**Hollow-shaft robot joint with built-in brake and drive**

**Who and why**
- Builders of small robot arms and humanoids buy our joints through dealers. They want one unit that bolts in, arrives calibrated and lets the arm's cables run through its middle.
- 1,500 a year.

**Performance**
- Supply 48 V; motor power 90 W.
- Torque 5 N m rated and 11 N m peak; speed up to 59 rpm. Both peaks need not come together.
- Lasting duty: 5 N m at 20 rpm, or 2.5 N m at 40 rpm.
- Payload 5 kg at 100 mm from a level axis.
- Static loads, one case at a time: 10.59 kN axial; 5.31 kN radial with 82 N m of bending.
- Lost motion at most 1 arcminute.
- Position known at power-up, without homing. An outside 3.6 V cell is available.

**Safety**
- On power loss or stop, hold at least 12 N m, even if the controller hangs.

**Must fit our arm links**
- Body Ø52 h7, inside the arm's shell.
- Fixed face: eight M2.5 on Ø47, evenly spaced.
- Output: Ø40 h7 spigot, 7 mm ahead of the fixed face; eight M2.5 on Ø35.5, in four pairs 30° apart.
- Shell screws: eight radial M2.5, 22 mm behind the fixed face.
- Harness: XT30 power and three-pole JST GH bus plugs, passed on from joint to joint at the rear.

**Limits**
- Length 95 mm, mass 550 g.
- Clear cable passage at least 10 mm.
- Indoors, dry, 10 to 35 °C. No grease on the cables.

**Cost**
- Works cost under €450, for a dealer price near €1,200.

---

**What has to fit round a cable**

The payload asks for 5 kg × 9.81 × 0.1 m = 4.9 N m, which agrees with the rated 5 N m. The hard part is the diameter. Inside 52 mm I need, from the middle out, cables, a tube, a motor shaft, a motor and a wall.

Direct drive is out. A frameless motor of 38 × 12.3 mm gives about 0.1 N m, so 5 N m would take fifty of them. A planetary gear must put its sun round the tube and shaft, so the sun is hardly under 20 mm, while the ring gear can't exceed about 44 mm. That gives 1 + 44/20 = 3.2 a stage, four stages for about 100:1, and the play of four stages against a limit of one arcminute. A strain wave reducer does it in one stage: 202 teeth on the output against 200 on the fixed flexspline give 202/2 = 101. I take the hat form, whose flange points outward and leaves the middle open.

At 101:1, 59 rpm becomes 5,960 rpm at the motor. With 70 % gear efficiency and 0.004 N m of bearing drag, rated torque needs 5/(101 × 0.7) + 0.004 = 0.075 N m, or 1.5 A at 0.05 N m/A. Peak torque needs 0.16 N m and 3.2 A. Back-EMF at top speed is about 0.05 × 624 rad/s = 31 V, which 48 V covers.

In order from the output face come the reducer, to 22 mm, the motor section, to 42, the brake section, to 62, and the electronics under a cover, to 77.5. The power plugs stand out to 82 mm.

The cables shouldn't rub on a shaft at 5,960 rpm. A 13 × 0.5 mm aluminium tube, bonded into the output cover, turns with the output instead. It has 0.375 mm of room all round inside the shaft's 13.75 mm bore. An acetal bush near its rear end, with a nominal 0.15 mm all round, keeps it off the shaft.

**Bending at the output**

Two thin ball bearings 10 mm apart would each see 82/0.010 = 8.2 kN from bending alone, far too much for their section. Crossed rollers take all directions in one row. Forty 3 mm rollers on Ø38.6, each touching its track over 2.65 mm, have a static rating of 44 × (1 − 3 cos 45°/38.6) × 40 × 2.65 × 3 × cos 45° = 9.35 kN. The load case is 5.31 + 2 × 82/38.6 = 9.56 kN. It fails by 2 %, so the rollers or their circle must grow.

The bearing's outer ring is the outside of the body and carries the fixed face's threads. The load goes from rollers to link without crossing the eight M2 screws that hold the joint together.

**Keeping the wave generator true**

The cam is screwed to the shaft with no floating coupling, which saves length but leaves centring to the housings. The spigots at the flexspline and brake housing, the rear bearing's seat and the cam's seat therefore each have only 0.01 mm of clearance on the diameter. Dowels only set the angle.

The front shaft bearing, 20 × 27 × 4, is fixed by a screwed plate. The rear one, 17 × 23 × 4, slides in its seat under a wave washer that gives 43 N at its working height. The gear's thrust at peak torque is about 2 × 11/0.028 × 0.07 × tan 20° = 20 N, so the balls stay loaded.

Grease has two ways out. Toward the motor, a sleeve turns with 0.2 mm of gap in the bearing plate, before a sealed bearing. Toward the tube, a slinger's rim turns in a groove of the output cover with 0.3 mm at each side. Contact seals in their place would rub at motor speed, as the bearing's own light lips already do.

**Holding without power**

A brake on the output would need the full 12 N m. On the motor shaft, 0.15 N m becomes 0.15 × 101 = 15 N m. Three springs of 6 N press a disc between two faces at 13.2 mm mean radius: 18 × 2 × 0.0132 × 0.32 = 0.15 N m. Current releases it.

Cutting the main supply isn't a safe stop, since a falling load turns the motor into a generator. So the brake and the gate drivers' supply hang on a separate stop line, which the motor can't feed. It uses the third pole of the bus sockets, and the bus returns through the power plugs' minus. With the line open, the bridge is dead and the brake closes, whatever the controller does.

**One encoder, and the cost**

A second encoder on the output would give position without a battery, but adds a magnet, a sensor and length. The cost aim decides for one absolute encoder on the motor shaft, with a turn counter on the outside cell. The magnet ring sits on the nut that clamps the brake's hub, 0.8 mm under the encoder board. The brake's end plate and screws are stainless, to leave the magnet's field alone.

Reducer, stator and rotor, brake, ball bearings and connectors are bought. The housings are turned and milled from 6061 bar and anodised. At 1,500 a year a casting tool would have few parts to pay for it, and every seat would still need turning. Seats that must agree are turned in one chucking where they can be. The shaft is 7075 for its small threads, and so is the output cover, whose floor is only 1.9 mm thick under the slinger's groove; the sleeve, spacer and encoder hub are 303 stainless.

**Leads and assembly**

Curved slots in the motor and brake housings save weight, and one in each passes the five motor leads. These rise beside the brake to a latching plug on the driver board; the brake has its own plug. The encoder board plugs straight into the driver. The MOSFETs give their heat to the cover through a soft pad.

The front bearing and its plate go in first, then the stator, the shaft with its rotor and the seal sleeve. The brake housing and rear bearing follow. The reducer goes on from the front, and its wave generator is turned in through the open mouth while the shaft is still free. Then come the slinger, brake, encoder hub, encoder, output cover with tube, driver and rear cover. Four screws open the cover for service on the driver. Stator and rotor are bonded, so a burnt motor means a return to the works.

**Check against the brief**

- Links and harness: met in nominal size. Body Ø52, spigot Ø40 and 7 mm proud, bolt circles 47 and 35.5, radial holes at 22 mm, two XT30 plugs and two GH sockets. The h7 isn't shown: rear and output cover can sit 0.05 and 0.02 mm off centre, so their spigots must fit closer.
- Length: met, 82 of 95 mm, over the plugs. Cable passage: met, 12 mm against 10.
- Mass: met. The pieces add up to about 460 g, which I specify, 90 g under the limit. The bought pieces' masses are estimates, so the first unit must be weighed.
- Torque, speed and payload: rated torque and speed are met by calculation, within 90 W. Peak torque isn't shown: the reducer is listed at 5 N m, and its maker must rate it for 11. The payload takes 4.9 of the rated 5 N m, which leaves 0.1 for the link that carries it. Unless the buyer agrees to count the link in the 5 kg, the rated torque must rise. Rated torque at top speed takes 0.075 × 624 = 47 W at the motor. Peak torque at top speed would take 100 W, so the two don't come together.
- Lasting duty: missed by the bare joint at 35 °C, to be tested in an arm. I estimate 10 W of loss; over 0.017 m² at 13 W/m²K that is 45 K, or 80 °C on a bare case in a 35 °C room. Thermistors limit it. Metal that hot burns at a touch, so the controller stops the joint on its brake at 60 °C on the case; the thermistor readings that go with it are to be found on the first unit. At that limit the case sheds only 0.017 × 13 × 25 = 5.5 W, and that in free air. Inside the arm's shell it has none, so shell and links must carry off all 10 W, at 25/10 = 2.5 K/W or less. I must still ask the buyer whether they can; if not, the losses must fall.
- Axial load: 10.59 kN, met. The bearing has 23 kN, and a link's eight M2.5 screws, of class 12.9 and at 2.3 kN of preload each, clamp with 18 kN.
- Radial load with bending: missed. The bearing has 9.35 kN against 9.56, so I need a reducer with a stronger one. The screws miss it too. Their friction holds 18 × 0.15 = 2.7 kN of 5.31 kN. The links' bores must take the rest on the Ø40 and Ø52 diameters.
- Holding torque: missed until the reducer's teeth are rated for it, and then to be tested. The brake gives 15 N m by calculation, but the load also hangs on the reducer's teeth, and 12 N m is over the joint's 11 N m peak. The gear's friction adds to the brake's grip, so the teeth can see about 0.15 × 101/0.7 = 22 N m before it slips, and more if the lining grips better than I reckon. I still have to settle the brake's strongest grip and find a reducer whose maker rates its teeth for a stop at it; a stronger one may cost money and length. The reducer in the model has no such rating. Stop with a hung controller: to be tested; the circuit doesn't need the controller for it.
- Lost motion: to be tested; I expect about half an arcminute from the reducer.
- Position at power-up: met while the cell lasts, 20,000 h per Ah at 50 µA. A flat cell means homing. Each joint must leave the works with a 3.6 V cell plugged in, which stays with it in the arm (the model has only its socket); without one it would arrive without its turn count. That adds a cell to the cost.
- Grease: to be tested, since only gaps close the way to the tube.
- Indoor use: met for dry rooms. At 35 °C the lasting duty is open; at 10 °C the stiffer grease's drag must be measured. The rear is open, with 2.4 mm between the power plugs.
- Cost: not costed. One encoder, bar stock and a bought reducer serve it. Before release, quotes for the bought units, the cell, the machined pieces and the boards, with the assembly time, must show whether €450 holds.

One more point is open: nothing inside burns off braking energy. The host must take it back; if it can't, the drive shuts off and the brake stops the load, through teeth not yet rated for that. Whether the hosts can is a question for the buyer.

design.py (build123d, millimetres) builds the pieces and their assembly, and ends with product, the parts list, where each made piece names the folder of its shop programs. Its other words: bodies: what moves as one, the first standing still; joins: how the copies of a body hold; joints: a tree, each at 0 in the pose drawn; couples: gears, screws, belts and cables; cables: drawn only; order: each copy with the way it comes from, and how far; show: about six seconds of the product at work; stands: false if it is held, hung or bolted down; mounted: what a wall, door or bench holds; part_of: the larger machine; in_place: wound, tied or threaded where it sits; yearly: how many are made in a year; spec: the ratings, loads, sizes and flows of such a product; drives: what moves each axis; tools: tool points with their payload; unit: two parts of one bought reducer or screw. Part 1 of 2:

FILE: design.py
"""Hollow-shaft robot joint, 52 x 82: strain wave reducer, frameless motor, holding brake, encoder and servo driver.

It stands on its output face. Turned outlines are lists of (diameter, height) or (diameter, height, chamfer), from low to high.
"""
import math

from build123d import *


# ---- Sections of the body
BODY_D = 52
OUTPUT_D = 40  # h7 spigot of the output
BORE_D = 12
OUTPUT_T = 4.2  # output cover
OUTPUT_PROUD = 7  # output face to fixed face
FRONT_RING_L, REAR_RING_L, FLANGE_L = 8.5, 5, 1.5  # output bearing's outer ring, the ring behind it, flexspline flange
MOTOR_L, BRAKE_L, COVER_L = 20, 20, 15.5
OVERALL_L = 82
Z_SPLIT = OUTPUT_PROUD + FRONT_RING_L
Z_FLANGE = Z_SPLIT + REAR_RING_L
Z_MOTOR = Z_FLANGE + FLANGE_L
Z_BRAKE = Z_MOTOR + MOTOR_L
Z_COVER = Z_BRAKE + BRAKE_L
Z_REAR = Z_COVER + COVER_L

# ---- Edges, fits and fasteners
EDGE = 0.2  # broken edges and seams
LEAD_IN = 0.3  # chamfer at every seat and spigot
SLIP = 0.04  # comes off a spigot
SNUG = 0.01  # comes off each spigot that centres the wave generator in the gear (H6/h5): 0.017 off centre in all
TIGHT = 0.01  # goes on a bearing journal (k5); each inner ring is also held between shoulders
FLOAT = 0.01  # lets the rear bearing slide in its seat (H6)
BOND = 0.06  # glue gap on the diameter
PITCH = {1.6: 0.35, 2: 0.4, 2.5: 0.45}  # ISO 261 coarse threads
CLEAR = {1.6: 1.8, 2: 2.2, 2.5: 2.7}  # ISO 273 clearance holes, medium for M1.6 and fine for the others
DRILL_POINT = 118
SEAM_GAP = 0.1  # keeps a second pair of faces from bearing
DOWEL_D, DOWEL_L, DOWEL_PRESS, DOWEL_SLIP = 2.5, 6, 0.02, 0.1  # ISO 2338; they only clock, the spigots centre
DOWEL_DEPTH, DOWEL_DRILL, DOWEL_RUN_OUT = 2.5, 2.3, 0.4  # reamed depth, pilot drill and what it goes deeper
DOWEL_ROOM = DOWEL_L - DOWEL_DEPTH + 0.5  # depth of the loose hole
O_RING_CORD = 1
SPIGOT_D = 49  # joins motor housing, brake housing and cover

# ---- Output cover and tube
OUTPUT_PCD, OUTPUT_PAIR = 35.5, 30  # four pairs of M2.5 for the next link
OUTPUT_CLEAR_DEPTH, OUTPUT_THREAD_L = 6.7, 3.5
OUTPUT_ANGLES = [90 * k + side * OUTPUT_PAIR / 2 for k in range(4) for side in (-1, 1)]
NOTCH_ANGLES = [45 + 90 * k for k in range(4)]  # the cover's own screws
NOTCH_W, NOTCH_DEPTH, NOTCH_FLARE = 4.4, 1.7, 45
NOTCH_FLARE_R = 18.8  # where the notch begins to widen
OUTPUT_DOWEL_ANGLE = 0
FACE_RECESS_D, FACE_RECESS, BORE_CHAMFER = 28, 0.5, 1
OUTPUT_PILOT_D, OUTPUT_PILOT_L = 29, 1.8
TUBE_D, TUBE_EDGE = 13, 0.15
Z_TUBE = 1.8  # floor of the tube's socket
TUBE_SUNK = 3  # under the rear face
TUBE_L = Z_REAR - TUBE_SUNK - Z_TUBE

# ---- Reducer with its crossed roller bearing
RATIO = 101  # 202 teeth on the circular spline, 200 on the fixed flexspline
FIXED_PCD, FIXED_THREAD_L = 47, 7  # eight M2.5 for the link that carries the joint
SIDE_ANGLES = [5 + 45 * k for k in range(8)]  # the radial holes in the motor housing
FIXED_ANGLES = [a + 11.25 for a in SIDE_ANGLES]  # a quarter of their pitch on
REDUCER_SCREW_ANGLES = [a + 22.5 for a in FIXED_ANGLES]
REDUCER_DOWEL_ANGLE = FIXED_ANGLES[0] + 11.25
REDUCER_SINK_D, REDUCER_SINK, REDUCER_SCREW_L = 4.2, 3, 16
ROLLER_D, ROLLER_PCD, ROLLERS, Z_ROLLERS = 3, 38.6, 40, 13.8  # static ratings 10 kN radial, 25 kN axial, 190 N m
RACE_GAP, RING_BORE_D = 0.4, 42  # between the rings at the rollers; the outer ring at its seal
RING_PILOT_D, RING_PILOT_L = 43, 1.5  # ground spigots of front ring and flexspline, a push fit in the rear ring's one bore
LIP_SEAL_L, LIP_SEAL_SUNK, LIP_GRIP = 2, 0.3, 0.3
NECK_D, Z_NECK = 39.4, 6.7  # the output steps down to its seal just before the fixed face
SPLINE_L, SPLINE_RELIEF_D, SPLINE_RUN_OUT = 12.8, 30.6, 0.7  # the run-out lies under the output's threads
SPLINE_GROOVE_D, SPLINE_GROOVE = 31.6, 0.8  # for the output cover's O-ring
PITCH_D, MESH_GAP = 28.1, 0.06
Z_TEETH, TEETH_L = 7.6, 5.6
FLEX_BORE_D, FLEX_WALL, FLEX_CORNER, FLEX_MOUTH = 27.4, 0.2, 0.8, 0.15
FLEX_PILOT_D = 40
Z_CAM, CAM_D, CAM_L, CAM_OVAL = 8.6, 20.6, 4, 0.56  # long axis
CAM_SHOULDER_D, CAM_SHOULDER_L, CAM_SKIRT_L = 22, 0.8, 3
CAM_BOSS_D, CAM_BOSS_L = 20, 0.8  # centres the slinger
CAM_PCD, CAM_SCREW_L = 16.9, 10  # four M1.6
CAM_ANGLES = [45 + 90 * k for k in range(4)]
WAVE_RING_T, WAVE_BALLS = 0.6, 20

# ---- Slinger, whose rim turns in a groove of the output cover: a labyrinth between the gear's grease and the shaft's bore
SLINGER_D, SLINGER_BORE_D, SLINGER_T, SLINGER_RIM_L = 22.6, 20.8, 0.8, 4
MAZE_GAP, MAZE_END_GAP = 0.3, 0.6  # beside the rim; before the rim and the screws' heads
MAZE_D, MAZE_BORE_D = SLINGER_D + 2 * MAZE_GAP, SLINGER_BORE_D - 2 * MAZE_GAP
Z_SLINGER = Z_CAM - CAM_BOSS_L
Z_CAM_SCREWS = Z_SLINGER - SLINGER_T
Z_MAZE, Z_MAZE_FLOOR = Z_CAM_SCREWS - 1.6 - MAZE_END_GAP, Z_CAM_SCREWS - SLINGER_RIM_L - MAZE_END_GAP

# ---- Motor and its bearings
STATOR_D, STATOR_BORE_D, STACK_L, WINDING_L = 38, 24.2, 6.3, 3  # WINDING_L stands out at each end
STATOR_SLOTS, STATOR_YOKE_D, TOOTH_W, SHOE_T, SLOT_MOUTH = 12, 35, 3, 0.8, 1.2
COIL_W, COIL_INNER_D, COIL_OUTER_D, STAR_RING_T = 6.4, 26, 33.6, 0.8
ROTOR_D, ROTOR_BORE_D, ROTOR_L, ROTOR_POLES, MAGNET_T = 23.4, 18, 8.3, 14, 1.5
FRONT_BEARING = (20, 27, 4)  # 6704
REAR_BEARING = (17, 23, 4)  # 6703
SHIELD_T, SEAL_LIP_GAP, SHIELD_GAP = 0.4, 0.02, 0.2  # the front bearing has light lip seals, the rear one shields
WASHER_D, WASHER_BORE_D, WASHER_T, WASHER_H = 22.8, 20, 0.4, 1  # wave washer at its working height; it outpushes the gear's thrust

# ---- Motor housing, from its front face
FRONT_SPIGOT_L, REAR_SPIGOT_L = 2.3, 1.5
PLATE_D, PLATE_SEAT = 37.4, 1.3  # recess for the bearing plate
CLAMP_GAP = 0.2  # the front bearing stands proud of the recess, so that the plate bears on its outer ring
PLATE_FLOOR = PLATE_SEAT + CLAMP_GAP
LIP_D, LIP_L = 25, 0.9  # behind the front bearing
WINDING_ROOM_D, STATOR_SEAT = 36, 10
FACE_GROOVE_D, FACE_GROOVE_W, FACE_GROOVE, FACE_RING_D = 40.3, 1.5, 0.8, 41  # for the reducer's O-ring, and that ring's bore
SIDE_HOLES_Z, SIDE_THREAD_L, SIDE_SINK_D = 22, 2.5, 3  # eight radial M2.5, from the fixed face
REDUCER_THREAD_L, JOIN_THREAD_L = 4.8, 6
JOIN_PCD, JOIN_SCREW_L, JOIN_DOWEL_ANGLE = 43, 10, 184  # three M2 hold the brake housing
JOIN_ANGLES = [52 + 120 * k for k in range(3)]
SLOT_PCD, SLOT_W, SLOT_DEPTH = 43.4, 3.2, 9.5  # lightening slots, which also pass the leads
SLOT_ARCS = [(-54, 34), (66, 154), (198, 274)]
LEAD_NOTCH_W, LEAD_NOTCH_DEPTH = 9, 5  # from the stator's bore into the slot at +x
Z_FRONT_BEARING = Z_MOTOR + PLATE_SEAT
Z_STACK = Z_MOTOR + STATOR_SEAT
Z_ROTOR = Z_STACK + (STACK_L - ROTOR_L) / 2

# ---- Bearing plate, whose collar and the sleeve make a gap seal before the sealed front bearing
PLATE_T, PLATE_PCD, PLATE_SCREW_L, PLATE_SINK_D = 2, 31.5, 6, 4.5  # four ISO 10642 M2
PLATE_ANGLES = [45 + 90 * k for k in range(4)]
PLATE_BORE_D, PLATE_RELIEF = 22.4, 0.5  # the relief clears the bearing's inner ring
COLLAR_D, COLLAR_L = 26.4, 3.5  # reaches into the flexspline
SLEEVE_D = 22
TRAP_D, TRAP_W, TRAP_LAND = 24.4, 1.5, 1.8  # groove that catches what the sleeve throws off
Z_SLEEVE = Z_CAM + CAM_L + CAM_SHOULDER_L + CAM_SKIRT_L + 2 * SEAM_GAP

# ---- Brake housing, from its front face
FLOOR_T, BRAKE_RECESS = 4, 1.3
WALL_BORE_D, LOBE_BORE_D, LOBE_WINDOW_D = 48.8, 39.2, 47
COVER_SPIGOT_L, COVER_SLIP, LOBE_T = 2.3, 0.1, 5.5
WASHER_COLLAR_D, WASHER_COLLAR_L = 24.8, 0.8  # carries the bearing's seat on, round the wave washer
LOBE_MARGIN, MILL_R = 2.8, 2.2  # metal beside a tapped hole; radius of milled inside corners
Z_REAR_BEARING = Z_BRAKE + REAR_SPIGOT_L
Z_YOKE = Z_REAR_BEARING + FLOOR_T
Z_LOBES = Z_COVER + COVER_SPIGOT_L

# ---- Brake
BRAKE_D, BRAKE_BORE_D, BRAKE_PCD, BRAKE_SCREW_L = 38, 23.2, 33.6, 14
BRAKE_ANGLES = [120 * k for k in range(3)]
BRAKE_SPRING_ANGLES = [a + 60 for a in BRAKE_ANGLES]
YOKE_L, AIR_GAP, ARMATURE_T, DISC_T, END_PLATE_T = 6.5, 0.1, 1.2, 1.5, 1.2
YOKE_LIP_D, YOKE_LIP_T, YOKE_POCKET_D = 20, 0.8, 25.2  # the wave washer bears on the lip
BRAKE_COIL_D, BRAKE_COIL_BORE_D, BRAKE_COIL_L = 30, 25.2, 4.5
BRAKE_SLEEVE_D, BRAKE_SPRING_D, BRAKE_SPRING_DEPTH, DISC_D = 3.4, 2.4, 4, 29.4
HUB_AF, HUB_D, HUB_L, HUB_PROUD = 19.5, 22, 4.4, 0.3  # square hub
SPACER_D = 18.8
Z_ARMATURE = Z_YOKE + YOKE_L + AIR_GAP
Z_DISC = Z_ARMATURE + ARMATURE_T
Z_END_PLATE = Z_DISC + DISC_T
Z_NUT = Z_END_PLATE + END_PLATE_T + HUB_PROUD
Z_HUB = Z_NUT - HUB_L

# ---- Motor shaft and encoder hub
SHAFT_BORE_D, SHAFT_COLLAR_D, SHAFT_AF = 13.75, 22, 16  # two flats drive the brake hub
NUT_THREAD_D, NUT_PITCH, NUT_L = 16, 0.5, 3  # M16 x 0.5
THREAD_RELIEF_D, THREAD_RELIEF_W = 15.3, 1.3
FLAT_RUN_OUT, CAM_THREAD_L = 0.4, 4.2
NUT_FLANGE_D, NUT_FLANGE_T = 22.4, 0.9  # smaller than the brake's bore
MAGNET_D, MAGNET_BORE_D, MAGNET_L = 28, 21, 2.5  # turns 1.2 over the brake and 0.8 under the bare encoder board
MAGNET_BOND = 0.3  # gap on the diameter for elastic glue, which keeps the warm hub's growth from the brittle ring
SENSING_R = 16.3  # the angle sensor lies beside the rim, in 85 mT radial and 21 mT tangential
PIN_HOLE_D, PIN_HOLE_PCD = 1.2, 18.5  # for a pin wrench
Z_SHAFT = Z_CAM + CAM_L + CAM_SHOULDER_L
SHAFT_L = Z_NUT + NUT_L - Z_SHAFT

# ---- Encoder seat and board
SEAT_D, SEAT_EAR_D, SEAT_EAR_W, SEAT_EAR_T, SEAT_PILOT_L = 39.8, 48.4, 3.6, 1.2, 0.8
BUSH_D, BUSH_PRESS, BUSH_PLAY, BUSH_FLANGE_D, BUSH_FLANGE_T = 16, 0.1, 0.3, 18, 1
BUSH_END_PLAY = 0.3  # its neck ends under the driver board, which keeps it in
ENCODER_D, ENCODER_BORE_D, ENCODER_T, ENCODER_PCD, ENCODER_SCREW_L = 38.4, 19, 1, 33.4, 3  # three M1.6
ENCODER_ANGLES = [30 + 120 * k for k in range(3)]
LINK_AT, LINK_WINDOW = (0, 14), (9, 7)  # the header that joins the two boards
LINK_PITCH, LINK_ROWS, LINK_HEADER_H, LINK_SOCKET_H = 1.27, 4, 1.5, 3.4
LINK_NETS = ["+3V3", "CS", "BAT", "SCK", "TURNS", "MISO", "GND", "MOSI"]  # by pin
SEAT_RELIEF_D, SEAT_RELIEF_W, SEAT_RELIEF = 28.2, 4, 0.3  # keeps the seat off the board's vias
Z_SEAT = Z_LOBES - SEAT_PILOT_L

# ---- Rear cover, from its rim
COVER_T, COVER_HOLE_D, COVER_HOLE_CHAMFER = 2, 15, 0.5
COVER_SCREWS = [(22.5, 77), (22, 150), (22, 210), (22.5, 307)]  # radius and angle
COVER_SINK_D, COVER_SINK, COVER_SCREW_L, COVER_BOSS_D = 4.3, 2.1, 16, 6
WINDOW_R, WINDOW_CHAMFER = 1.5, 0.25
POWER_WINDOW, POWER_WINDOW_R = (12.3, 24.1, 14.2), 3  # inner and outer edge from the axis, and width; its inner corners
BUS_ANGLE, BUS_WINDOW_FROM, BUS_WINDOW_W = 131.5, 10.5, 8.4
BUS_WING_FROM, BUS_WING_TO = 16.5, 11.2  # the wing over the battery socket: from the axis, and to the side
LOADER_ANGLE, LOADER_WINDOW, LOADER_WINDOW_R = 51, (19.2, 24.5, 6.4), 1.3
LAND_Y, LAND_GAP = -8.2, 2  # the land that takes the MOSFETs' heat, and its height over the board
DOT_D, DOT_T, DOT_AT = 9.6, 0.1, (14.8, 12.5)  # film dot; radius and angle

# ---- Driver board and what stands on it
DRIVER_D, DRIVER_BORE_D, DRIVER_T = 48.6, 14.6, 1.6
STANDOFF_PCD, STANDOFF_L, STANDOFF_AF, STANDOFF_STUD_L, STANDOFF_THREAD_L = 44, 4, 3.2, 5, 3.2  # M1.6
STANDOFF_LEADS = [16, 8, -8, 16]  # degrees from the cover screw that shares its lobe; two flank the power plugs
STANDOFF_ANGLES = [a + lead for (r, a), lead in zip(COVER_SCREWS, STANDOFF_LEADS)]
DRIVER_SCREW_L, DRIVER_NOTCH_W = 4, 2.6
LEAD_CUT_X, LEAD_CUT_Y = 17.8, (-4.8, 11.8)  # the board's notch for the leads
Z_STANDOFF = Z_LOBES + SEAT_EAR_T
Z_DRIVER = Z_STANDOFF + STANDOFF_L
Z_PARTS = Z_DRIVER + DRIVER_T
XT30_L, XT30_W, XT30_WALL, XT30_DEPTH, XT30_BEVEL = 10.3, 5.2, 0.6, 6.5, 1.4  # AMASS XT30UPB-M
XT30_PITCH, XT30_PIN_D, XT30_PIN_SUNK, XT30_TAIL_D, XT30_TAIL_L, XT30_HOLE_D = 5, 2, 1, 1.6, 2.8, 1.8
XT30_AT = [(-18.3, 3.8), (-18.3, -3.8)]
GH_SIZE, GH_PITCH = (4.25, 7, 4.05), 1.25  # JST GH, three poles: deep, wide, high
SH_DEPTH, SH_HEIGHT, SH_PITCH = 2.9, 4.25, 1  # JST SH
BUS_SOCKET_R = (14.6, 21.3)
BATTERY_AT = (20.1, -7.1)  # along and across the bus window
LOADER_R = 21.7
STAKING_H, STAKING_BEAD = 3.4, 0.9  # staking compound between and beside the bus and battery sockets
FET_SIZE, FET_X, FET_Y = (3.3, 3.3, 1), (-7, 0, 7), (-11, -15.2)  # three half bridges; high side, low side
PAD_SIZE = (18.5, 8.6, LAND_GAP - FET_SIZE[2])  # as squeezed, from 1.5
MOTOR_SOCKET_AT, MOTOR_SOCKET_SIZE, MOTOR_PITCH = (12.2, -0.5), (6.2, 11.3, 2), 1.5  # Molex Pico-Lock, five poles
BRAKE_SOCKET_AT, BRAKE_SOCKET_SIZE = (12.1, 9.3), (SH_HEIGHT, 4, SH_DEPTH)  # JST SH, side entry
PLUG_PROUD, PLUG_WALL, PLUG_GRIP = 2, 0.35, 0.04
PHASE_D, SENSE_D, BRAKE_LEAD_D, MOTOR_BEND_R, BRAKE_BEND_R = 1.1, 0.6, 0.8, 4, 3
Z_MOTOR_LEADS, Z_BRAKE_LEADS = Z_STACK + STACK_L + 1.4, Z_YOKE + 4
MOTOR_LEADS_X = MOTOR_SOCKET_AT[0] + MOTOR_SOCKET_SIZE[0] / 2 + PLUG_PROUD
BRAKE_LEADS_X = BRAKE_SOCKET_AT[0] + BRAKE_SOCKET_SIZE[0] / 2 + PLUG_PROUD

UP = (Align.CENTER, Align.CENTER, Align.MIN)
DOWN = (Align.CENTER, Align.CENTER, Align.MAX)
OUTWARD = (Align.MIN, Align.CENTER)


def polar(radius, angle, z=0):
    return (radius * math.cos(math.radians(angle)), radius * math.sin(math.radians(angle)), z)


def circle_of(pcd, angles, z=0):
    return [polar(pcd / 2, a, z) for a in angles]


def from_below(points):
    return [Location(p, (180, 0, 0)) for p in points]


def chamfered(outline):
    """The points (diameter, height) of a turned outline, with its chamfers cut."""
    points = []
    for k, (d, z, *size) in enumerate(outline):
        if not size:
            points.append((d, z))
            continue
        for next_d, next_z, *_ in (outline[k - 1], outline[(k + 1) % len(outline)]):
            share = size[0] / math.hypot((next_d - d) / 2, next_z - z)
            points.append((d + share * (next_d - d), z + share * (next_z - z)))
    return points


def half_section(outside, inside):
    """The sketch of a turned piece between its outer and inner outline."""
    with BuildSketch(Plane.XZ) as sketch:
        Polygon(*[(d / 2, z) for d, z in chamfered(outside + inside[::-1])], align=None)
    return sketch.sketch


def plain(d, low, high, edge=0):
    """A straight outline, with both ends chamfered if an edge is given."""
    return [(d, z, edge) if edge else (d, z) for z in (low, high)]


def tap_drill(size):
    return round(size - PITCH[size], 2)


def tap_drill_depth(size, depth):
    return depth + 3 * PITCH[size]


class BlindHole(BasePartObject):
    """A tapped or reamed hole of diameter d, with the rest of its pilot hole and the drill's point under it."""

    def __init__(self, d, depth, pilot, pilot_depth):
        point = pilot / 2 / math.tan(math.radians(DRILL_POINT / 2))
        outline = [(0, 0), (d / 2, 0), (d / 2, -depth), (pilot / 2, -depth), (pilot / 2, -pilot_depth), (0, -pilot_depth - point)]
        face = Face(Wire.make_polygon([(r, 0, z) for r, z in outline]))
        super().__init__(Solid.revolve(face, 360, Axis.Z), mode=Mode.SUBTRACT)


class TappedHole(BlindHole):
    def __init__(self, size, depth):
        super().__init__(size, depth, tap_drill(size), tap_drill_depth(size, depth))


class DowelHole(BlindHole):
    def __init__(self):
        super().__init__(DOWEL_D - DOWEL_PRESS, DOWEL_DEPTH, DOWEL_DRILL, DOWEL_DEPTH + DOWEL_RUN_OUT)


# ======== Output ========
OUTPUT_COVER_OUTSIDE = [(OUTPUT_D, 0, EDGE), (OUTPUT_D, OUTPUT_T, EDGE), (OUTPUT_PILOT_D - SLIP, OUTPUT_T),
                        (OUTPUT_PILOT_D - SLIP, OUTPUT_T + OUTPUT_PILOT_L, LEAD_IN)]
OUTPUT_COVER_INSIDE = [(FACE_RECESS_D, 0), (FACE_RECESS_D, FACE_RECESS), (BORE_D, FACE_RECESS, BORE_CHAMFER), (BORE_D, Z_TUBE),
                       (TUBE_D + 2 * BOND, Z_TUBE), (TUBE_D + 2 * BOND, Z_MAZE, LEAD_IN), (MAZE_D, Z_MAZE), (MAZE_D, OUTPUT_T + OUTPUT_PILOT_L, LEAD_IN)]


def screw_notch():
    """One notch in the output cover's rim, on +x."""
    reach = OUTPUT_D / 2 + NOTCH_W - NOTCH_FLARE_R
    mouth = NOTCH_W / 2 + reach * math.tan(math.radians(NOTCH_FLARE))
    with BuildSketch() as notch:
        with BuildLine():
            ThreePointArc((OUTPUT_PCD / 2, NOTCH_W / 2), ((OUTPUT_PCD - NOTCH_W) / 2, 0), (OUTPUT_PCD / 2, -NOTCH_W / 2))
            Polyline((OUTPUT_PCD / 2, -NOTCH_W / 2), (NOTCH_FLARE_R, -NOTCH_W / 2), (NOTCH_FLARE_R + reach, -mouth),
                     (NOTCH_FLARE_R + reach, mouth), (NOTCH_FLARE_R, NOTCH_W / 2), (OUTPUT_PCD / 2, NOTCH_W / 2))
        make_face()
    return notch.sketch


def make_output_cover():
    with BuildPart() as cover:
        revolve(half_section(OUTPUT_COVER_OUTSIDE, OUTPUT_COVER_INSIDE), Axis.Z)
        revolve(half_section(plain(MAZE_D, Z_MAZE_FLOOR, Z_MAZE), plain(MAZE_BORE_D, Z_MAZE_FLOOR, Z_MAZE)), Axis.Z, mode=Mode.SUBTRACT)
        for angle in NOTCH_ANGLES:
            extrude(screw_notch().rotate(Axis.Z, angle), NOTCH_DEPTH, dir=(0, 0, 1), mode=Mode.SUBTRACT)
        with Locations(*circle_of(OUTPUT_PCD, OUTPUT_ANGLES)):
            Hole(CLEAR[2.5] / 2)
        with Locations(*circle_of(OUTPUT_PCD, NOTCH_ANGLES)):
            Hole(CLEAR[2] / 2)
        with Locations(polar(OUTPUT_PCD / 2, OUTPUT_DOWEL_ANGLE, OUTPUT_T)):
            DowelHole()
    return cover.part


OUTPUT_TUBE_OUTSIDE, OUTPUT_TUBE_INSIDE = plain(TUBE_D, 0, TUBE_L, TUBE_EDGE), plain(BORE_D, 0, TUBE_L, TUBE_EDGE)


def make_output_tube():
    with BuildPart() as tube:
        revolve(half_section(OUTPUT_TUBE_OUTSIDE, OUTPUT_TUBE_INSIDE), Axis.Z)
    return tube.part


# ======== Reducer, bought as one unit ========
VEE = ROLLER_D / math.sqrt(2) + 0.01  # half the diagonal of the rollers' track


def race(z, side):
    """The V groove of the rollers; side is 1 in the outer ring and -1 in the inner."""
    d, half = ROLLER_PCD + side * RACE_GAP, VEE - RACE_GAP / 2
    return [(d, z - half), (ROLLER_PCD + 2 * side * VEE, z), (d, z + half)]


def make_bearing_front_ring():
    """The bearing's outer ring, in one piece: the load goes from the rollers straight to the mounting holes."""
    rollers, land_d, end = Z_ROLLERS - OUTPUT_PROUD, ROLLER_PCD + RACE_GAP, FRONT_RING_L + RING_PILOT_L
    outside = [*plain(BODY_D, 0, FRONT_RING_L, EDGE), (RING_PILOT_D, FRONT_RING_L), (RING_PILOT_D, end, LEAD_IN)]
    inside = [*plain(RING_BORE_D, 0, rollers - VEE - (RING_BORE_D - land_d) / 2), (land_d, rollers - VEE), *race(rollers, 1), (land_d, end)]
    with BuildPart() as ring:
        revolve(half_section(outside, inside), Axis.Z)
        with Locations(*from_below(circle_of(FIXED_PCD, FIXED_ANGLES))):
            Cylinder(2.5 / 2, FIXED_THREAD_L, align=DOWN, mode=Mode.SUBTRACT)
        with Locations(*circle_of(FIXED_PCD, FIXED_ANGLES)):
            Hole(tap_drill(2.5) / 2)
        with Locations(*from_below(circle_of(FIXED_PCD, REDUCER_SCREW_ANGLES))):
            CounterBoreHole(CLEAR[2] / 2, REDUCER_SINK_D / 2, REDUCER_SINK)
    return ring.part


def make_bearing_rear_ring():
    """Spaces the flexspline from the bearing, and centres the one on the other."""
    with BuildPart() as ring:
        revolve(half_section(plain(BODY_D, 0, REAR_RING_L, EDGE), plain(RING_PILOT_D, 0, REAR_RING_L, EDGE)), Axis.Z)
        with Locations(*circle_of(FIXED_PCD, REDUCER_SCREW_ANGLES)):
            Hole(CLEAR[2] / 2)
        with Locations(polar(FIXED_PCD / 2, REDUCER_DOWEL_ANGLE, REAR_RING_L)):
            Cylinder((DOWEL_D + DOWEL_SLIP) / 2, DOWEL_ROOM - FLANGE_L, align=DOWN, mode=Mode.SUBTRACT)
    return ring.part


def make_crossed_rollers():
    with BuildPart() as rollers:
        revolve(half_section(plain(ROLLER_PCD + 0.2, -0.3, 0.3), plain(ROLLER_PCD - 0.2, -0.3, 0.3)), Axis.Z)
        for lean in (0, 1):
            with PolarLocations(ROLLER_PCD / 2, ROLLERS // 2, lean * 360 / ROLLERS):
                Cylinder(ROLLER_D / 2, 0.95 * ROLLER_D, rotation=(0, 45 + 90 * lean, 0))
    return rollers.part


def make_output_seal():
    outside = plain(RING_BORE_D, 0, LIP_SEAL_L)
    inside = [(NECK_D + 0.6, 0), (NECK_D + 0.6, LIP_SEAL_L / 3), *plain(NECK_D - LIP_GRIP, 2 * LIP_SEAL_L / 3, LIP_SEAL_L)]
    with BuildPart() as seal:
        revolve(half_section(outside, inside), Axis.Z)
    return seal.part


def make_circular_spline():
    """The output: one with the bearing's inner ring."""
    teeth, rollers, thread = Z_TEETH - OUTPUT_T, Z_ROLLERS - OUTPUT_T, OUTPUT_CLEAR_DEPTH + OUTPUT_THREAD_L - OUTPUT_T
    outside = [*plain(OUTPUT_D, 0, Z_NECK - OUTPUT_T, EDGE), *plain(NECK_D, Z_NECK - OUTPUT_T, rollers - VEE - (NECK_D - ROLLER_PCD) / 2),
               *race(rollers, -1)[1:], (ROLLER_PCD - RACE_GAP, SPLINE_L, EDGE)]
    inside = [(SPLINE_GROOVE_D, 0), (SPLINE_GROOVE_D, SPLINE_GROOVE), (OUTPUT_PILOT_D, SPLINE_GROOVE, EDGE), (OUTPUT_PILOT_D, teeth),
              *plain(PITCH_D, teeth, teeth + TEETH_L), *plain(SPLINE_RELIEF_D, teeth + TEETH_L, SPLINE_L)]
    with BuildPart() as spline:
        revolve(half_section(outside, inside), Axis.Z)
        with Locations(*from_below(circle_of(OUTPUT_PCD, OUTPUT_ANGLES))):
            Cylinder(tap_drill(2.5) / 2, thread + SPLINE_RUN_OUT, align=DOWN, mode=Mode.SUBTRACT)
            Cylinder(2.5 / 2, thread, align=DOWN, mode=Mode.SUBTRACT)
            Cylinder(CLEAR[2.5] / 2, OUTPUT_CLEAR_DEPTH - OUTPUT_T, align=DOWN, mode=Mode.SUBTRACT)
        with Locations(*from_below(circle_of(OUTPUT_PCD, NOTCH_ANGLES))):
            TappedHole(2, REDUCER_THREAD_L)
        with Locations(*from_below([polar(OUTPUT_PCD / 2, OUTPUT_DOWEL_ANGLE)])):
            Cylinder((DOWEL_D + DOWEL_SLIP) / 2, DOWEL_ROOM, align=DOWN, mode=Mode.SUBTRACT)
    return spline.part


def make_flexspline():
    """A hat: toothed band, thin wall, diaphragm and flange."""
    mouth, wall_d, diaphragm = Z_TEETH - Z_FLANGE, FLEX_BORE_D + 2 * FLEX_WALL, FLEX_WALL - RING_PILOT_L
    outside = [*plain(PITCH_D - MESH_GAP, mouth, mouth + TEETH_L), (wall_d, mouth + TEETH_L + LEAD_IN), (wall_d, -RING_PILOT_L, FLEX_CORNER),
               (RING_PILOT_D, -RING_PILOT_L, LEAD_IN), (RING_PILOT_D, 0), *plain(BODY_D, 0, FLANGE_L, EDGE)]
    inside = [(FLEX_BORE_D, mouth, FLEX_MOUTH), (FLEX_BORE_D, diaphragm, FLEX_CORNER + FLEX_WALL / 2), (FLEX_PILOT_D, diaphragm),
              (FLEX_PILOT_D, FLANGE_L, LEAD_IN)]
    with BuildPart() as hat:
        revolve(half_section(outside, inside), Axis.Z)
        with Locations(*circle_of(FIXED_PCD, REDUCER_SCREW_ANGLES)):
            Hole(CLEAR[2] / 2)
        with Locations(polar(FIXED_PCD / 2, REDUCER_DOWEL_ANGLE)):
            Hole((DOWEL_D + DOWEL_SLIP) / 2)
    return hat.part


def oval(d):
    return (d / 2, (d - CAM_OVAL) / 2)


def make_wave_generator_cam():
    skirt = CAM_L + CAM_SHOULDER_L
    with BuildPart() as cam:
        with BuildSketch():
            Ellipse(*oval(CAM_D))
        extrude(amount=CAM_L)
        revolve(half_section(plain(CAM_SHOULDER_D, CAM_L, skirt + CAM_SKIRT_L),
                             [*plain(0, CAM_L, skirt), (FRONT_BEARING[0], skirt), (FRONT_BEARING[0], skirt + CAM_SKIRT_L, LEAD_IN)]), Axis.Z)
        revolve(half_section([(CAM_BOSS_D - SLIP, -CAM_BOSS_L, EDGE), (CAM_BOSS_D - SLIP, 0)], plain(0, -CAM_BOSS_L, 0)), Axis.Z)
        revolve(half_section([(SHAFT_BORE_D + 2 * LEAD_IN, -CAM_BOSS_L), *plain(SHAFT_BORE_D, LEAD_IN - CAM_BOSS_L, skirt)], plain(0, -CAM_BOSS_L, skirt)),
                Axis.Z, mode=Mode.SUBTRACT)
        with Locations(*circle_of(CAM_PCD, CAM_ANGLES)):
            Hole(CLEAR[1.6] / 2)
    return cam.part


def make_wave_generator_bearing():
    """The flexible ball bearing, bent oval by the cam."""
    outer_d = FLEX_BORE_D - SLIP
    across, along = oval((outer_d + CAM_D) / 2)
    with BuildPart() as bearing:
        with BuildSketch():
            Ellipse(*oval(outer_d))
            Ellipse(*oval(outer_d - 2 * WAVE_RING_T), mode=Mode.SUBTRACT)
            Ellipse(*oval(CAM_D + 2 * WAVE_RING_T))
            Ellipse(*oval(CAM_D), mode=Mode.SUBTRACT)
        extrude(amount=CAM_L)
        chamfer(bearing.edges().group_by(SortBy.LENGTH)[-1], LEAD_IN)
        with Locations(*[(polar(across, a)[0], polar(along, a)[1], CAM_L / 2) for a in range(9, 360, 360 // WAVE_BALLS)]):
            Sphere((outer_d - CAM_D) / 4 - WAVE_RING_T + 0.15)
    return bearing.part


SLINGER_OUTSIDE = plain(SLINGER_D, -SLINGER_T - SLINGER_RIM_L, CAM_BOSS_L - SEAM_GAP, EDGE)
SLINGER_INSIDE = [(SLINGER_BORE_D, -SLINGER_T - SLINGER_RIM_L, EDGE), (SLINGER_BORE_D, -SLINGER_T), (SHAFT_BORE_D, -SLINGER_T, LEAD_IN), (SHAFT_BORE_D, 0),
                  (CAM_BOSS_D, 0), (CAM_BOSS_D, CAM_BOSS_L - SEAM_GAP, EDGE)]


def make_slinger():
    """Throws the grease back to the gear, and keeps the flexible bearing on the cam."""
    with BuildPart() as slinger:
        revolve(half_section(SLINGER_OUTSIDE, SLINGER_INSIDE), Axis.Z)
        with Locations(*circle_of(CAM_PCD, CAM_ANGLES)):
            Hole(CLEAR[1.6] / 2)
    return slinger.part


# ======== Motor ========
MOTOR_HOUSING_OUTSIDE = [(FLEX_PILOT_D - SNUG, -FRONT_SPIGOT_L, LEAD_IN), (FLEX_PILOT_D - SNUG, 0), *plain(BODY_D, 0, MOTOR_L - SEAM_GAP, EDGE),
                         (SPIGOT_D - SNUG, MOTOR_L - SEAM_GAP), (SPIGOT_D - SNUG, MOTOR_L + REAR_SPIGOT_L, LEAD_IN)]
MOTOR_HOUSING_INSIDE = [(PLATE_D, -FRONT_SPIGOT_L, LEAD_IN), (PLATE_D, PLATE_FLOOR), (FRONT_BEARING[1], PLATE_FLOOR, LEAD_IN),
                        (FRONT_BEARING[1], PLATE_SEAT + FRONT_BEARING[2]), *plain(LIP_D, PLATE_SEAT + FRONT_BEARING[2], PLATE_SEAT + FRONT_BEARING[2] + LIP_L),
                        *plain(WINDING_ROOM_D, PLATE_SEAT + FRONT_BEARING[2] + LIP_L, STATOR_SEAT), (STATOR_D + BOND, STATOR_SEAT),
                        (STATOR_D + BOND, MOTOR_L + REAR_SPIGOT_L, LEAD_IN)]
SIDE_HOLE_HEIGHT = OUTPUT_PROUD + SIDE_HOLES_Z - Z_MOTOR


def arc_slots(z=0):
    with BuildSketch(Plane.XY.offset(z)) as slots:
        for start, end in SLOT_ARCS:
            SlotArc(Edge.make_circle(SLOT_PCD / 2, start_angle=start, end_angle=end), SLOT_W)
    return slots.sketch


def make_motor_housing():
    top = MOTOR_L + REAR_SPIGOT_L
    with BuildPart() as housing:
        revolve(half_section(MOTOR_HOUSING_OUTSIDE, MOTOR_HOUSING_INSIDE), Axis.Z)
        with BuildSketch():  # O-ring groove round the spigot
            Circle(FACE_GROOVE_D / 2 + FACE_GROOVE_W)
            Circle(FACE_GROOVE_D / 2, mode=Mode.SUBTRACT)
        extrude(amount=FACE_GROOVE, mode=Mode.SUBTRACT)
        extrude(arc_slots(top), -SLOT_DEPTH, mode=Mode.SUBTRACT)
        with BuildSketch(Plane.XY.offset(top)):
            with Locations((WINDING_ROOM_D / 2 - 1, 0)):
                Rectangle((SLOT_PCD - WINDING_ROOM_D) / 2 + 1, LEAD_NOTCH_W, align=OUTWARD)
        extrude(amount=-LEAD_NOTCH_DEPTH, mode=Mode.SUBTRACT)
        with Locations(*from_below(circle_of(FIXED_PCD, REDUCER_SCREW_ANGLES))):
            TappedHole(2, REDUCER_THREAD_L)
        with Locations(*from_below([polar(FIXED_PCD / 2, REDUCER_DOWEL_ANGLE)])):
            DowelHole()
        with Locations(*circle_of(PLATE_PCD, PLATE_ANGLES)):
            Hole(2 / 2)
        with Locations(*circle_of(JOIN_PCD, JOIN_ANGLES, top)):
            TappedHole(2, JOIN_THREAD_L)
        with Locations(polar(JOIN_PCD / 2, JOIN_DOWEL_ANGLE, top)):
            DowelHole()
        with Locations(*[Plane(polar(BODY_D / 2, a, SIDE_HOLE_HEIGHT), z_dir=polar(1, a)).location for a in SIDE_ANGLES]):
            TappedHole(2.5, SIDE_THREAD_L)
            Cone(0, SIDE_SINK_D / 2, SIDE_SINK_D / 2, align=DOWN, mode=Mode.SUBTRACT)
    return housing.part


BEARING_PLATE_OUTSIDE = [(COLLAR_D, -PLATE_T - COLLAR_L, LEAD_IN), (COLLAR_D, -PLATE_T), (PLATE_D - SLIP, -PLATE_T), (PLATE_D - SLIP, 0, LEAD_IN)]
BEARING_PLATE_INSIDE = [(PLATE_BORE_D, -PLATE_T - COLLAR_L, LEAD_IN), (PLATE_BORE_D, -PLATE_RELIEF, LEAD_IN), *plain(LIP_D, -PLATE_RELIEF, 0)]
TRAP_HEIGHT = TRAP_LAND - PLATE_T - COLLAR_L


def make_bearing_plate():
    """Clamps the front bearing's outer ring; its bore is the gap seal."""
    with BuildPart() as plate:
        revolve(half_section(BEARING_PLATE_OUTSIDE, BEARING_PLATE_INSIDE), Axis.Z)
        with Locations((0, 0, TRAP_HEIGHT)):
            Cylinder(TRAP_D / 2, TRAP_W, align=UP, mode=Mode.SUBTRACT)
        with Locations(*from_below(circle_of(PLATE_PCD, PLATE_ANGLES, -PLATE_T))):
            Hole(CLEAR[2] / 2)
            Cone(0, PLATE_SINK_D / 2, PLATE_SINK_D / 2, align=DOWN, mode=Mode.SUBTRACT)
    return plate.part


SEAL_SLEEVE_OUTSIDE = plain(SLEEVE_D, 0, Z_FRONT_BEARING - Z_SLEEVE, EDGE)
SEAL_SLEEVE_INSIDE = plain(FRONT_BEARING[0] + BOND, 0, Z_FRONT_BEARING - Z_SLEEVE, EDGE)


def make_seal_sleeve():
    """Holds the front bearing's inner ring, and turns clear in the bearing plate."""
    with BuildPart() as sleeve:
        revolve(half_section(SEAL_SLEEVE_OUTSIDE, SEAL_SLEEVE_INSIDE), Axis.Z)
    return sleeve.part


MOTOR_SHAFT_OUTSIDE = [(d, z - Z_SHAFT, *edge) for d, z, *edge in [
    (FRONT_BEARING[0] - SNUG, Z_SHAFT, LEAD_IN), (FRONT_BEARING[0] - SNUG, Z_FRONT_BEARING - LEAD_IN),
    *plain(FRONT_BEARING[0] + TIGHT, Z_FRONT_BEARING, Z_FRONT_BEARING + FRONT_BEARING[2]),
    *plain(SHAFT_COLLAR_D, Z_FRONT_BEARING + FRONT_BEARING[2], Z_ROTOR, EDGE),
    *plain(ROTOR_BORE_D - BOND, Z_ROTOR, Z_REAR_BEARING),
    *plain(REAR_BEARING[0] + TIGHT, Z_REAR_BEARING, Z_YOKE),
    (REAR_BEARING[0] - SLIP, Z_YOKE + LEAD_IN), (REAR_BEARING[0] - SLIP, Z_NUT - THREAD_RELIEF_W, EDGE),
    (NUT_THREAD_D, Z_NUT - THREAD_RELIEF_W), (NUT_THREAD_D, Z_NUT + NUT_L, LEAD_IN)]]
MOTOR_SHAFT_INSIDE = plain(SHAFT_BORE_D, 0, SHAFT_L, LEAD_IN)


def make_motor_shaft():
    relief = Z_NUT - THREAD_RELIEF_W - Z_SHAFT
    with BuildPart() as shaft:
        revolve(half_section(MOTOR_SHAFT_OUTSIDE, MOTOR_SHAFT_INSIDE), Axis.Z)
        revolve(half_section(plain(SHAFT_COLLAR_D, relief, relief + THREAD_RELIEF_W), plain(THREAD_RELIEF_D, relief, relief + THREAD_RELIEF_W)),
                Axis.Z, mode=Mode.SUBTRACT)
        with BuildSketch(Plane.XY.offset(Z_HUB - FLAT_RUN_OUT - Z_SHAFT)):
            with PolarLocations(SHAFT_AF / 2, 2):
                Rectangle(SHAFT_AF, SHAFT_AF, align=OUTWARD)
        extrude(amount=HUB_L + FLAT_RUN_OUT - THREAD_RELIEF_W, mode=Mode.SUBTRACT)
        with Locations(*from_below(circle_of(CAM_PCD, CAM_ANGLES))):
            TappedHole(1.6, CAM_THREAD_L)
    return shaft.part


SPACER_OUTSIDE, SPACER_INSIDE = plain(SPACER_D, 0, Z_HUB - Z_YOKE, EDGE), plain(REAR_BEARING[0], 0, Z_HUB - Z_YOKE, EDGE)


def make_spacer():
    with BuildPart() as spacer:
        revolve(half_section(SPACER_OUTSIDE, SPACER_INSIDE), Axis.Z)
    return spacer.part


def make_stator():
    with BuildPart() as stack:
        with BuildSketch():
            Circle(STATOR_D / 2)
            Circle(STATOR_YOKE_D / 2, mode=Mode.SUBTRACT)
            Circle(STATOR_BORE_D / 2 + SHOE_T)
            with PolarLocations(0, STATOR_SLOTS):
                Rectangle(STATOR_YOKE_D / 2 + SHOE_T, TOOTH_W, align=OUTWARD)
            Circle(STATOR_BORE_D / 2, mode=Mode.SUBTRACT)
            with PolarLocations(STATOR_BORE_D / 2, STATOR_SLOTS, 180 / STATOR_SLOTS):
                Rectangle(4 * SHOE_T, SLOT_MOUTH, mode=Mode.SUBTRACT)
        extrude(amount=STACK_L)
    return stack.part


def make_stator_windings():
    """A coil on each tooth, the ring that joins them in star, and the outlet of the leads."""
    top = STACK_L + WINDING_L
    with BuildPart() as windings:
        for k in range(STATOR_SLOTS):
            angle = 360 * k / STATOR_SLOTS
            with BuildSketch(Plane(polar(COIL_INNER_D / 2, angle, STACK_L / 2), x_dir=(0, 0, 1), z_dir=polar(1, angle))):
                RectangleRounded(STACK_L + 2 * WINDING_L - STAR_RING_T / 2, COIL_W, COIL_W / 3)
                Rectangle(STACK_L, TOOTH_W, mode=Mode.SUBTRACT)
            extrude(amount=(COIL_OUTER_D - COIL_INNER_D) / 2)
        revolve(half_section(plain(COIL_OUTER_D - 2, top - STAR_RING_T, top), plain(COIL_INNER_D + 2, top - STAR_RING_T, top)), Axis.Z)
        with Locations((MOTOR_LEADS_X, MOTOR_SOCKET_AT[1], Z_MOTOR_LEADS - Z_STACK)):
            Box(2, 5 * MOTOR_PITCH, 2, align=(Align.MAX, Align.CENTER, Align.CENTER))
    return windings.part


def make_rotor():
    with BuildPart() as rotor:
        with BuildSketch():
            Circle(ROTOR_D / 2)
            Circle(ROTOR_BORE_D / 2, mode=Mode.SUBTRACT)
            with PolarLocations(ROTOR_D / 2, ROTOR_POLES):
                Rectangle(2 * MAGNET_T, 0.5, mode=Mode.SUBTRACT)  # between the magnets
        extrude(amount=ROTOR_L)
    return rotor.part


def make_bearing_inner(bore, outside, width):
    """A thin ball bearing's inner ring with its balls."""
    depth = (outside - bore) / 2
    with BuildPart() as ring:
        revolve(half_section(plain(bore + 0.6 * depth, 0, width), plain(bore, 0, width, EDGE)), Axis.Z)
        with Locations((0, 0, width / 2)):
            with PolarLocations((bore + outside) / 4, bore):
                Sphere(0.27 * depth)
    return ring.part


def make_bearing_outer(bore, outside, width, gap):
    """The outer ring with a seal or shield at each side, which ends a gap from the inner ring."""
    depth = (outside - bore) / 2
    with BuildPart() as ring:
        revolve(half_section(plain(outside, 0, width, EDGE), plain(outside - 0.6 * depth, 0, width)), Axis.Z)
        with Locations((0, 0, width / 2)):
            Torus((bore + outside) / 4, 0.275 * depth, mode=Mode.SUBTRACT)
        for low in (EDGE, width - EDGE - SHIELD_T):
            revolve(half_section(plain(outside - 0.6 * depth, low, low + SHIELD_T), plain(bore + 0.6 * depth + gap, low, low + SHIELD_T)), Axis.Z)
    return ring.part


def make_wave_washer():
    wave = (WASHER_H - WASHER_T) / 2
    rims = [Edge.make_spline([polar(d / 2, a, wave + wave * math.cos(math.radians(3 * a))) for a in range(0, 360, 10)], periodic=True)
            for d in (WASHER_BORE_D, WASHER_D)]
    with BuildPart() as washer:
        extrude(Face.make_surface_from_curves(*rims), WASHER_T, dir=(0, 0, 1))
    return washer.part


def make_o_ring(bore):
    with BuildPart() as ring:
        Torus((bore + O_RING_CORD) / 2, O_RING_CORD / 2)
    return ring.part


# ======== Brake ========
LOBE_TOP = BRAKE_L + COVER_SPIGOT_L
REAR_SEAT_D = REAR_BEARING[1] + FLOAT
BRAKE_SEAT = REAR_SPIGOT_L + FLOOR_T
COLLAR_TOP, FLOOR_TOP = BRAKE_SEAT + WASHER_COLLAR_L, BRAKE_SEAT + BRAKE_RECESS
BRAKE_HOUSING_OUTSIDE = [*plain(BODY_D, 0, BRAKE_L, EDGE), (SPIGOT_D - COVER_SLIP, BRAKE_L), (SPIGOT_D - COVER_SLIP, LOBE_TOP, LEAD_IN)]
BRAKE_HOUSING_INSIDE = [(SPIGOT_D, 0, LEAD_IN), (SPIGOT_D, REAR_SPIGOT_L), *plain(REAR_SEAT_D, REAR_SPIGOT_L, COLLAR_TOP, LEAD_IN),
                        (BRAKE_D + SLIP, COLLAR_TOP), (BRAKE_D + SLIP, FLOOR_TOP, LEAD_IN), (LOBE_BORE_D, FLOOR_TOP),
                        (LOBE_BORE_D, LOBE_TOP)]


def lobe_windows(z=0):
    """What is milled from the top flange; four lobes stay for the cover's screws and the standoffs."""
    with BuildSketch(Plane.XY.offset(z)) as windows:
        Circle(LOBE_WINDOW_D / 2)
        for (radius, angle), lead in zip(COVER_SCREWS, STANDOFF_LEADS):
            with PolarLocations(LOBE_BORE_D / 2 - 2 * MILL_R, 1, angle + lead / 2):
                Rectangle(BODY_D, 2 * (polar(radius, abs(lead) / 2)[1] + LOBE_MARGIN), align=OUTWARD, mode=Mode.SUBTRACT)
        fillet([v for v in windows.vertices() if math.hypot(v.X, v.Y) > LOBE_BORE_D / 2], MILL_R)
    return windows.sketch


def make_brake_housing():
    with BuildPart() as housing:
        revolve(half_section(BRAKE_HOUSING_OUTSIDE, BRAKE_HOUSING_INSIDE), Axis.Z)
        revolve(half_section(plain(BRAKE_D + SLIP, BRAKE_SEAT, COLLAR_TOP), plain(WASHER_COLLAR_D, BRAKE_SEAT, COLLAR_TOP)), Axis.Z, mode=Mode.SUBTRACT)
        with BuildSketch(Plane.XY.offset(LOBE_TOP)):
            add(lobe_windows())
            Circle(LOBE_BORE_D / 2 - EDGE, mode=Mode.SUBTRACT)
        extrude(amount=-LOBE_T - 1, mode=Mode.SUBTRACT)
        with Locations((0, 0, FLOOR_TOP)):
            Cylinder(WALL_BORE_D / 2, LOBE_TOP - LOBE_T - FLOOR_TOP, align=UP, mode=Mode.SUBTRACT)
        extrude(arc_slots(), FLOOR_TOP + 1, mode=Mode.SUBTRACT)
        with Locations(*[polar(r, a, LOBE_TOP) for r, a in COVER_SCREWS]):
            Cylinder(2 / 2, LOBE_T, align=DOWN, mode=Mode.SUBTRACT)
        with Locations(*circle_of(STANDOFF_PCD, STANDOFF_ANGLES, LOBE_TOP)):
            Cylinder(1.6 / 2, LOBE_T, align=DOWN, mode=Mode.SUBTRACT)
        with Locations(*circle_of(BRAKE_PCD, BRAKE_ANGLES)):
            Hole(2 / 2)
        with Locations(*circle_of(JOIN_PCD, JOIN_ANGLES)):
            Cylinder(CLEAR[2] / 2, FLOOR_TOP, align=UP, mode=Mode.SUBTRACT)
        with Locations(polar(JOIN_PCD / 2, JOIN_DOWEL_ANGLE)):
            Cylinder((DOWEL_D + DOWEL_SLIP) / 2, FLOOR_TOP, align=UP, mode=Mode.SUBTRACT)
    return housing.part


def brake_lead_outlet(further=0):
    with BuildPart() as outlet:
        with Locations((BRAKE_LEADS_X + further, BRAKE_SOCKET_AT[1], Z_BRAKE_LEADS - Z_YOKE)):
            Box(5.5 + further, 2 * SH_PITCH + 0.4, 1.6, align=(Align.MAX, Align.CENTER, Align.CENTER))
    return outlet.part

def make_brake_coil():
    with BuildPart() as coil:
        revolve(half_section(plain(BRAKE_COIL_D, YOKE_L - BRAKE_COIL_L, YOKE_L - EDGE), plain(BRAKE_COIL_BORE_D, YOKE_L - BRAKE_COIL_L, YOKE_L - EDGE)), Axis.Z)
        add(brake_lead_outlet())
    return coil.part


def make_brake_yoke():
    inside = [(YOKE_POCKET_D, 0, LEAD_IN), (YOKE_POCKET_D, WASHER_H), *plain(YOKE_LIP_D, WASHER_H, WASHER_H + YOKE_LIP_T),
              *plain(BRAKE_BORE_D, WASHER_H + YOKE_LIP_T, YOKE_L)]
    with BuildPart() as yoke:
        revolve(half_section(plain(BRAKE_D, 0, YOKE_L, LEAD_IN), inside), Axis.Z)
        revolve(half_section(plain(BRAKE_COIL_D, YOKE_L - BRAKE_COIL_L, YOKE_L), plain(BRAKE_COIL_BORE_D, YOKE_L - BRAKE_COIL_L, YOKE_L)), Axis.Z, mode=Mode.SUBTRACT)
        add(brake_lead_outlet(BRAKE_BEND_R), mode=Mode.SUBTRACT)
        with Locations(*circle_of(BRAKE_PCD, BRAKE_ANGLES, YOKE_L)):
            Cylinder(BRAKE_SLEEVE_D / 2, AIR_GAP + ARMATURE_T + DISC_T, align=UP)  # sleeves guide the armature and space the end plate
            Hole(CLEAR[2] / 2)
        with Locations(*circle_of(BRAKE_PCD, BRAKE_SPRING_ANGLES, YOKE_L)):
            Cylinder(BRAKE_SPRING_D / 2 + 0.1, BRAKE_SPRING_DEPTH, align=DOWN, mode=Mode.SUBTRACT)
    return yoke.part


def make_brake_spring():
    """6.5 long when free, 6 N as fitted."""
    with BuildPart() as spring:
        revolve(half_section(plain(BRAKE_SPRING_D, 0, BRAKE_SPRING_DEPTH + AIR_GAP), plain(BRAKE_SPRING_D - 0.7, 0, BRAKE_SPRING_DEPTH + AIR_GAP)), Axis.Z)
    return spring.part


def make_brake_armature():
    with BuildPart() as armature:
        with BuildSketch():
            Circle(BRAKE_D / 2 - EDGE)
            Circle(BRAKE_BORE_D / 2, mode=Mode.SUBTRACT)
            with Locations(*[Location(polar(BRAKE_PCD / 2 + 1, a), a) for a in BRAKE_ANGLES]):
                SlotCenterToCenter(2, BRAKE_SLEEVE_D + 0.1, mode=Mode.SUBTRACT)
        extrude(amount=ARMATURE_T)
    return armature.part


def hub_square(play=0):
    with BuildSketch() as square:
        Circle((HUB_D + play) / 2)
        Rectangle(HUB_AF + play, HUB_AF + play, mode=Mode.INTERSECT)
    return square.sketch


def make_brake_disc():
    with BuildPart() as disc:
        Cylinder(DISC_D / 2, DISC_T, align=UP)
        extrude(hub_square(0.06), DISC_T, mode=Mode.SUBTRACT)
    return disc.part


def make_brake_end_plate():
    """Not magnetic, so that it leaves the encoder's field alone."""
    with BuildPart() as plate:
        revolve(half_section(plain(BRAKE_D, 0, END_PLATE_T), plain(BRAKE_BORE_D, 0, END_PLATE_T)), Axis.Z)
        with Locations(*circle_of(BRAKE_PCD, BRAKE_ANGLES)):
            Hole(CLEAR[2] / 2)
    return plate.part


def make_brake_hub():
    with BuildPart() as hub:
        extrude(hub_square(), HUB_L)
        with BuildSketch():
            Circle(REAR_BEARING[0] / 2)
            Rectangle(SHAFT_AF + SLIP, HUB_D, mode=Mode.INTERSECT)
        extrude(amount=HUB_L, mode=Mode.SUBTRACT)
        chamfer(hub.edges().group_by(Axis.Z)[0], LEAD_IN)
    return hub.part


# ======== Encoder ========
ENCODER_HUB_OUTSIDE = [(NUT_FLANGE_D, 0, EDGE), (NUT_FLANGE_D, NUT_FLANGE_T), (MAGNET_BORE_D - MAGNET_BOND, NUT_FLANGE_T),
                       (MAGNET_BORE_D - MAGNET_BOND, NUT_L, EDGE)]
ENCODER_HUB_INSIDE = plain(NUT_THREAD_D, 0, NUT_L)


def make_encoder_hub():
    """Carries the magnet ring, and is the nut that clamps brake hub, spacer and rear bearing."""
    with BuildPart() as hub:
        revolve(half_section(ENCODER_HUB_OUTSIDE, ENCODER_HUB_INSIDE), Axis.Z)
        with PolarLocations(PIN_HOLE_PCD / 2, 2):
            Hole(PIN_HOLE_D / 2)
    return hub.part


def make_magnet_ring():
    with BuildPart() as ring:
        revolve(half_section(plain(MAGNET_D, 0, MAGNET_L, EDGE), plain(MAGNET_BORE_D, 0, MAGNET_L, EDGE)), Axis.Z)
    return ring.part


SEAT_T = SEAT_PILOT_L + SEAT_EAR_T
ENCODER_SEAT_OUTSIDE = [(ENCODER_BORE_D - 0.2, -ENCODER_T, LEAD_IN), (ENCODER_BORE_D - 0.2, 0), (LOBE_BORE_D - SLIP, 0, LEAD_IN),
                        (LOBE_BORE_D - SLIP, SEAT_PILOT_L), *plain(SEAT_EAR_D, SEAT_PILOT_L, SEAT_T)]
ENCODER_SEAT_INSIDE = [(BUSH_D, -ENCODER_T), (BUSH_D, SEAT_T, LEAD_IN)]


def seat_outline():
    with BuildSketch() as outline:
        Circle(SEAT_D / 2)
        with Locations(*[Rot(Z=a) for a in STANDOFF_ANGLES]):
            Rectangle(BODY_D / 2, SEAT_EAR_W, align=OUTWARD)
        fillet([v for v in outline.vertices() if math.hypot(v.X, v.Y) < SEAT_EAR_D / 2 and abs(v.Y) > EDGE], MILL_R)
    return outline.sketch


def link_window():
    with BuildSketch() as window:
        with Locations(LINK_AT):
            RectangleRounded(*LINK_WINDOW, MILL_R)
    return window.sketch


def make_encoder_seat():
    with BuildPart() as seat:
        revolve(half_section(ENCODER_SEAT_OUTSIDE, ENCODER_SEAT_INSIDE), Axis.Z)
        extrude(seat_outline(), SEAT_T, both=True, mode=Mode.INTERSECT)
        extrude(link_window(), SEAT_T, mode=Mode.SUBTRACT)
        with BuildSketch():
            Circle(SEAT_RELIEF_D / 2)
            Circle(SEAT_RELIEF_D / 2 - SEAT_RELIEF_W, mode=Mode.SUBTRACT)
        extrude(amount=SEAT_RELIEF, mode=Mode.SUBTRACT)
        with Locations(*circle_of(STANDOFF_PCD, STANDOFF_ANGLES)):
            Hole(CLEAR[1.6] / 2)
        with Locations(*circle_of(ENCODER_PCD, ENCODER_ANGLES)):
            Hole(1.6 / 2)
    return seat.part


TUBE_BUSH_OUTSIDE = [(BUSH_D + BUSH_PRESS, -SEAT_T - ENCODER_T, LEAD_IN), (BUSH_D + BUSH_PRESS, 0), (BUSH_FLANGE_D, 0), (BUSH_FLANGE_D, BUSH_FLANGE_T, EDGE),
                     (BUSH_D, BUSH_FLANGE_T), (BUSH_D, STANDOFF_L - BUSH_END_PLAY, EDGE)]
TUBE_BUSH_INSIDE = plain(TUBE_D + BUSH_PLAY, -SEAT_T - ENCODER_T, STANDOFF_L - BUSH_END_PLAY, LEAD_IN)


def make_tube_bush():
    with BuildPart() as bush:
        revolve(half_section(TUBE_BUSH_OUTSIDE, TUBE_BUSH_INSIDE), Axis.Z)
    return bush.part


def encoder_outline():
    with BuildSketch() as outline:
        Circle(ENCODER_D / 2)
        Circle(ENCODER_BORE_D / 2, mode=Mode.SUBTRACT)
    return outline.sketch


def make_encoder_board():
    with BuildPart() as board:
        extrude(encoder_outline(), ENCODER_T)
        with Locations(*circle_of(ENCODER_PCD, ENCODER_ANGLES)):
            Hole(CLEAR[1.6] / 2)
    return board.part


def make_link_header():
    with BuildPart() as header:
        Box(3.4, LINK_ROWS * LINK_PITCH, LINK_HEADER_H, align=UP)
        with GridLocations(LINK_PITCH, LINK_PITCH, 2, LINK_ROWS):
            Box(0.4, 0.4, LINK_HEADER_H + 3, align=UP)
    return header.part


def make_link_socket():
    """Hangs under the driver board."""
    with BuildPart() as socket:
        Box(3, LINK_ROWS * LINK_PITCH + 0.4, LINK_SOCKET_H, align=DOWN)
        with Locations((0, 0, -LINK_SOCKET_H)):
            with GridLocations(LINK_PITCH, LINK_PITCH, 2, LINK_ROWS):
                Box(0.42, 0.42, LINK_SOCKET_H - 0.8, align=UP, mode=Mode.SUBTRACT)
    return socket.part
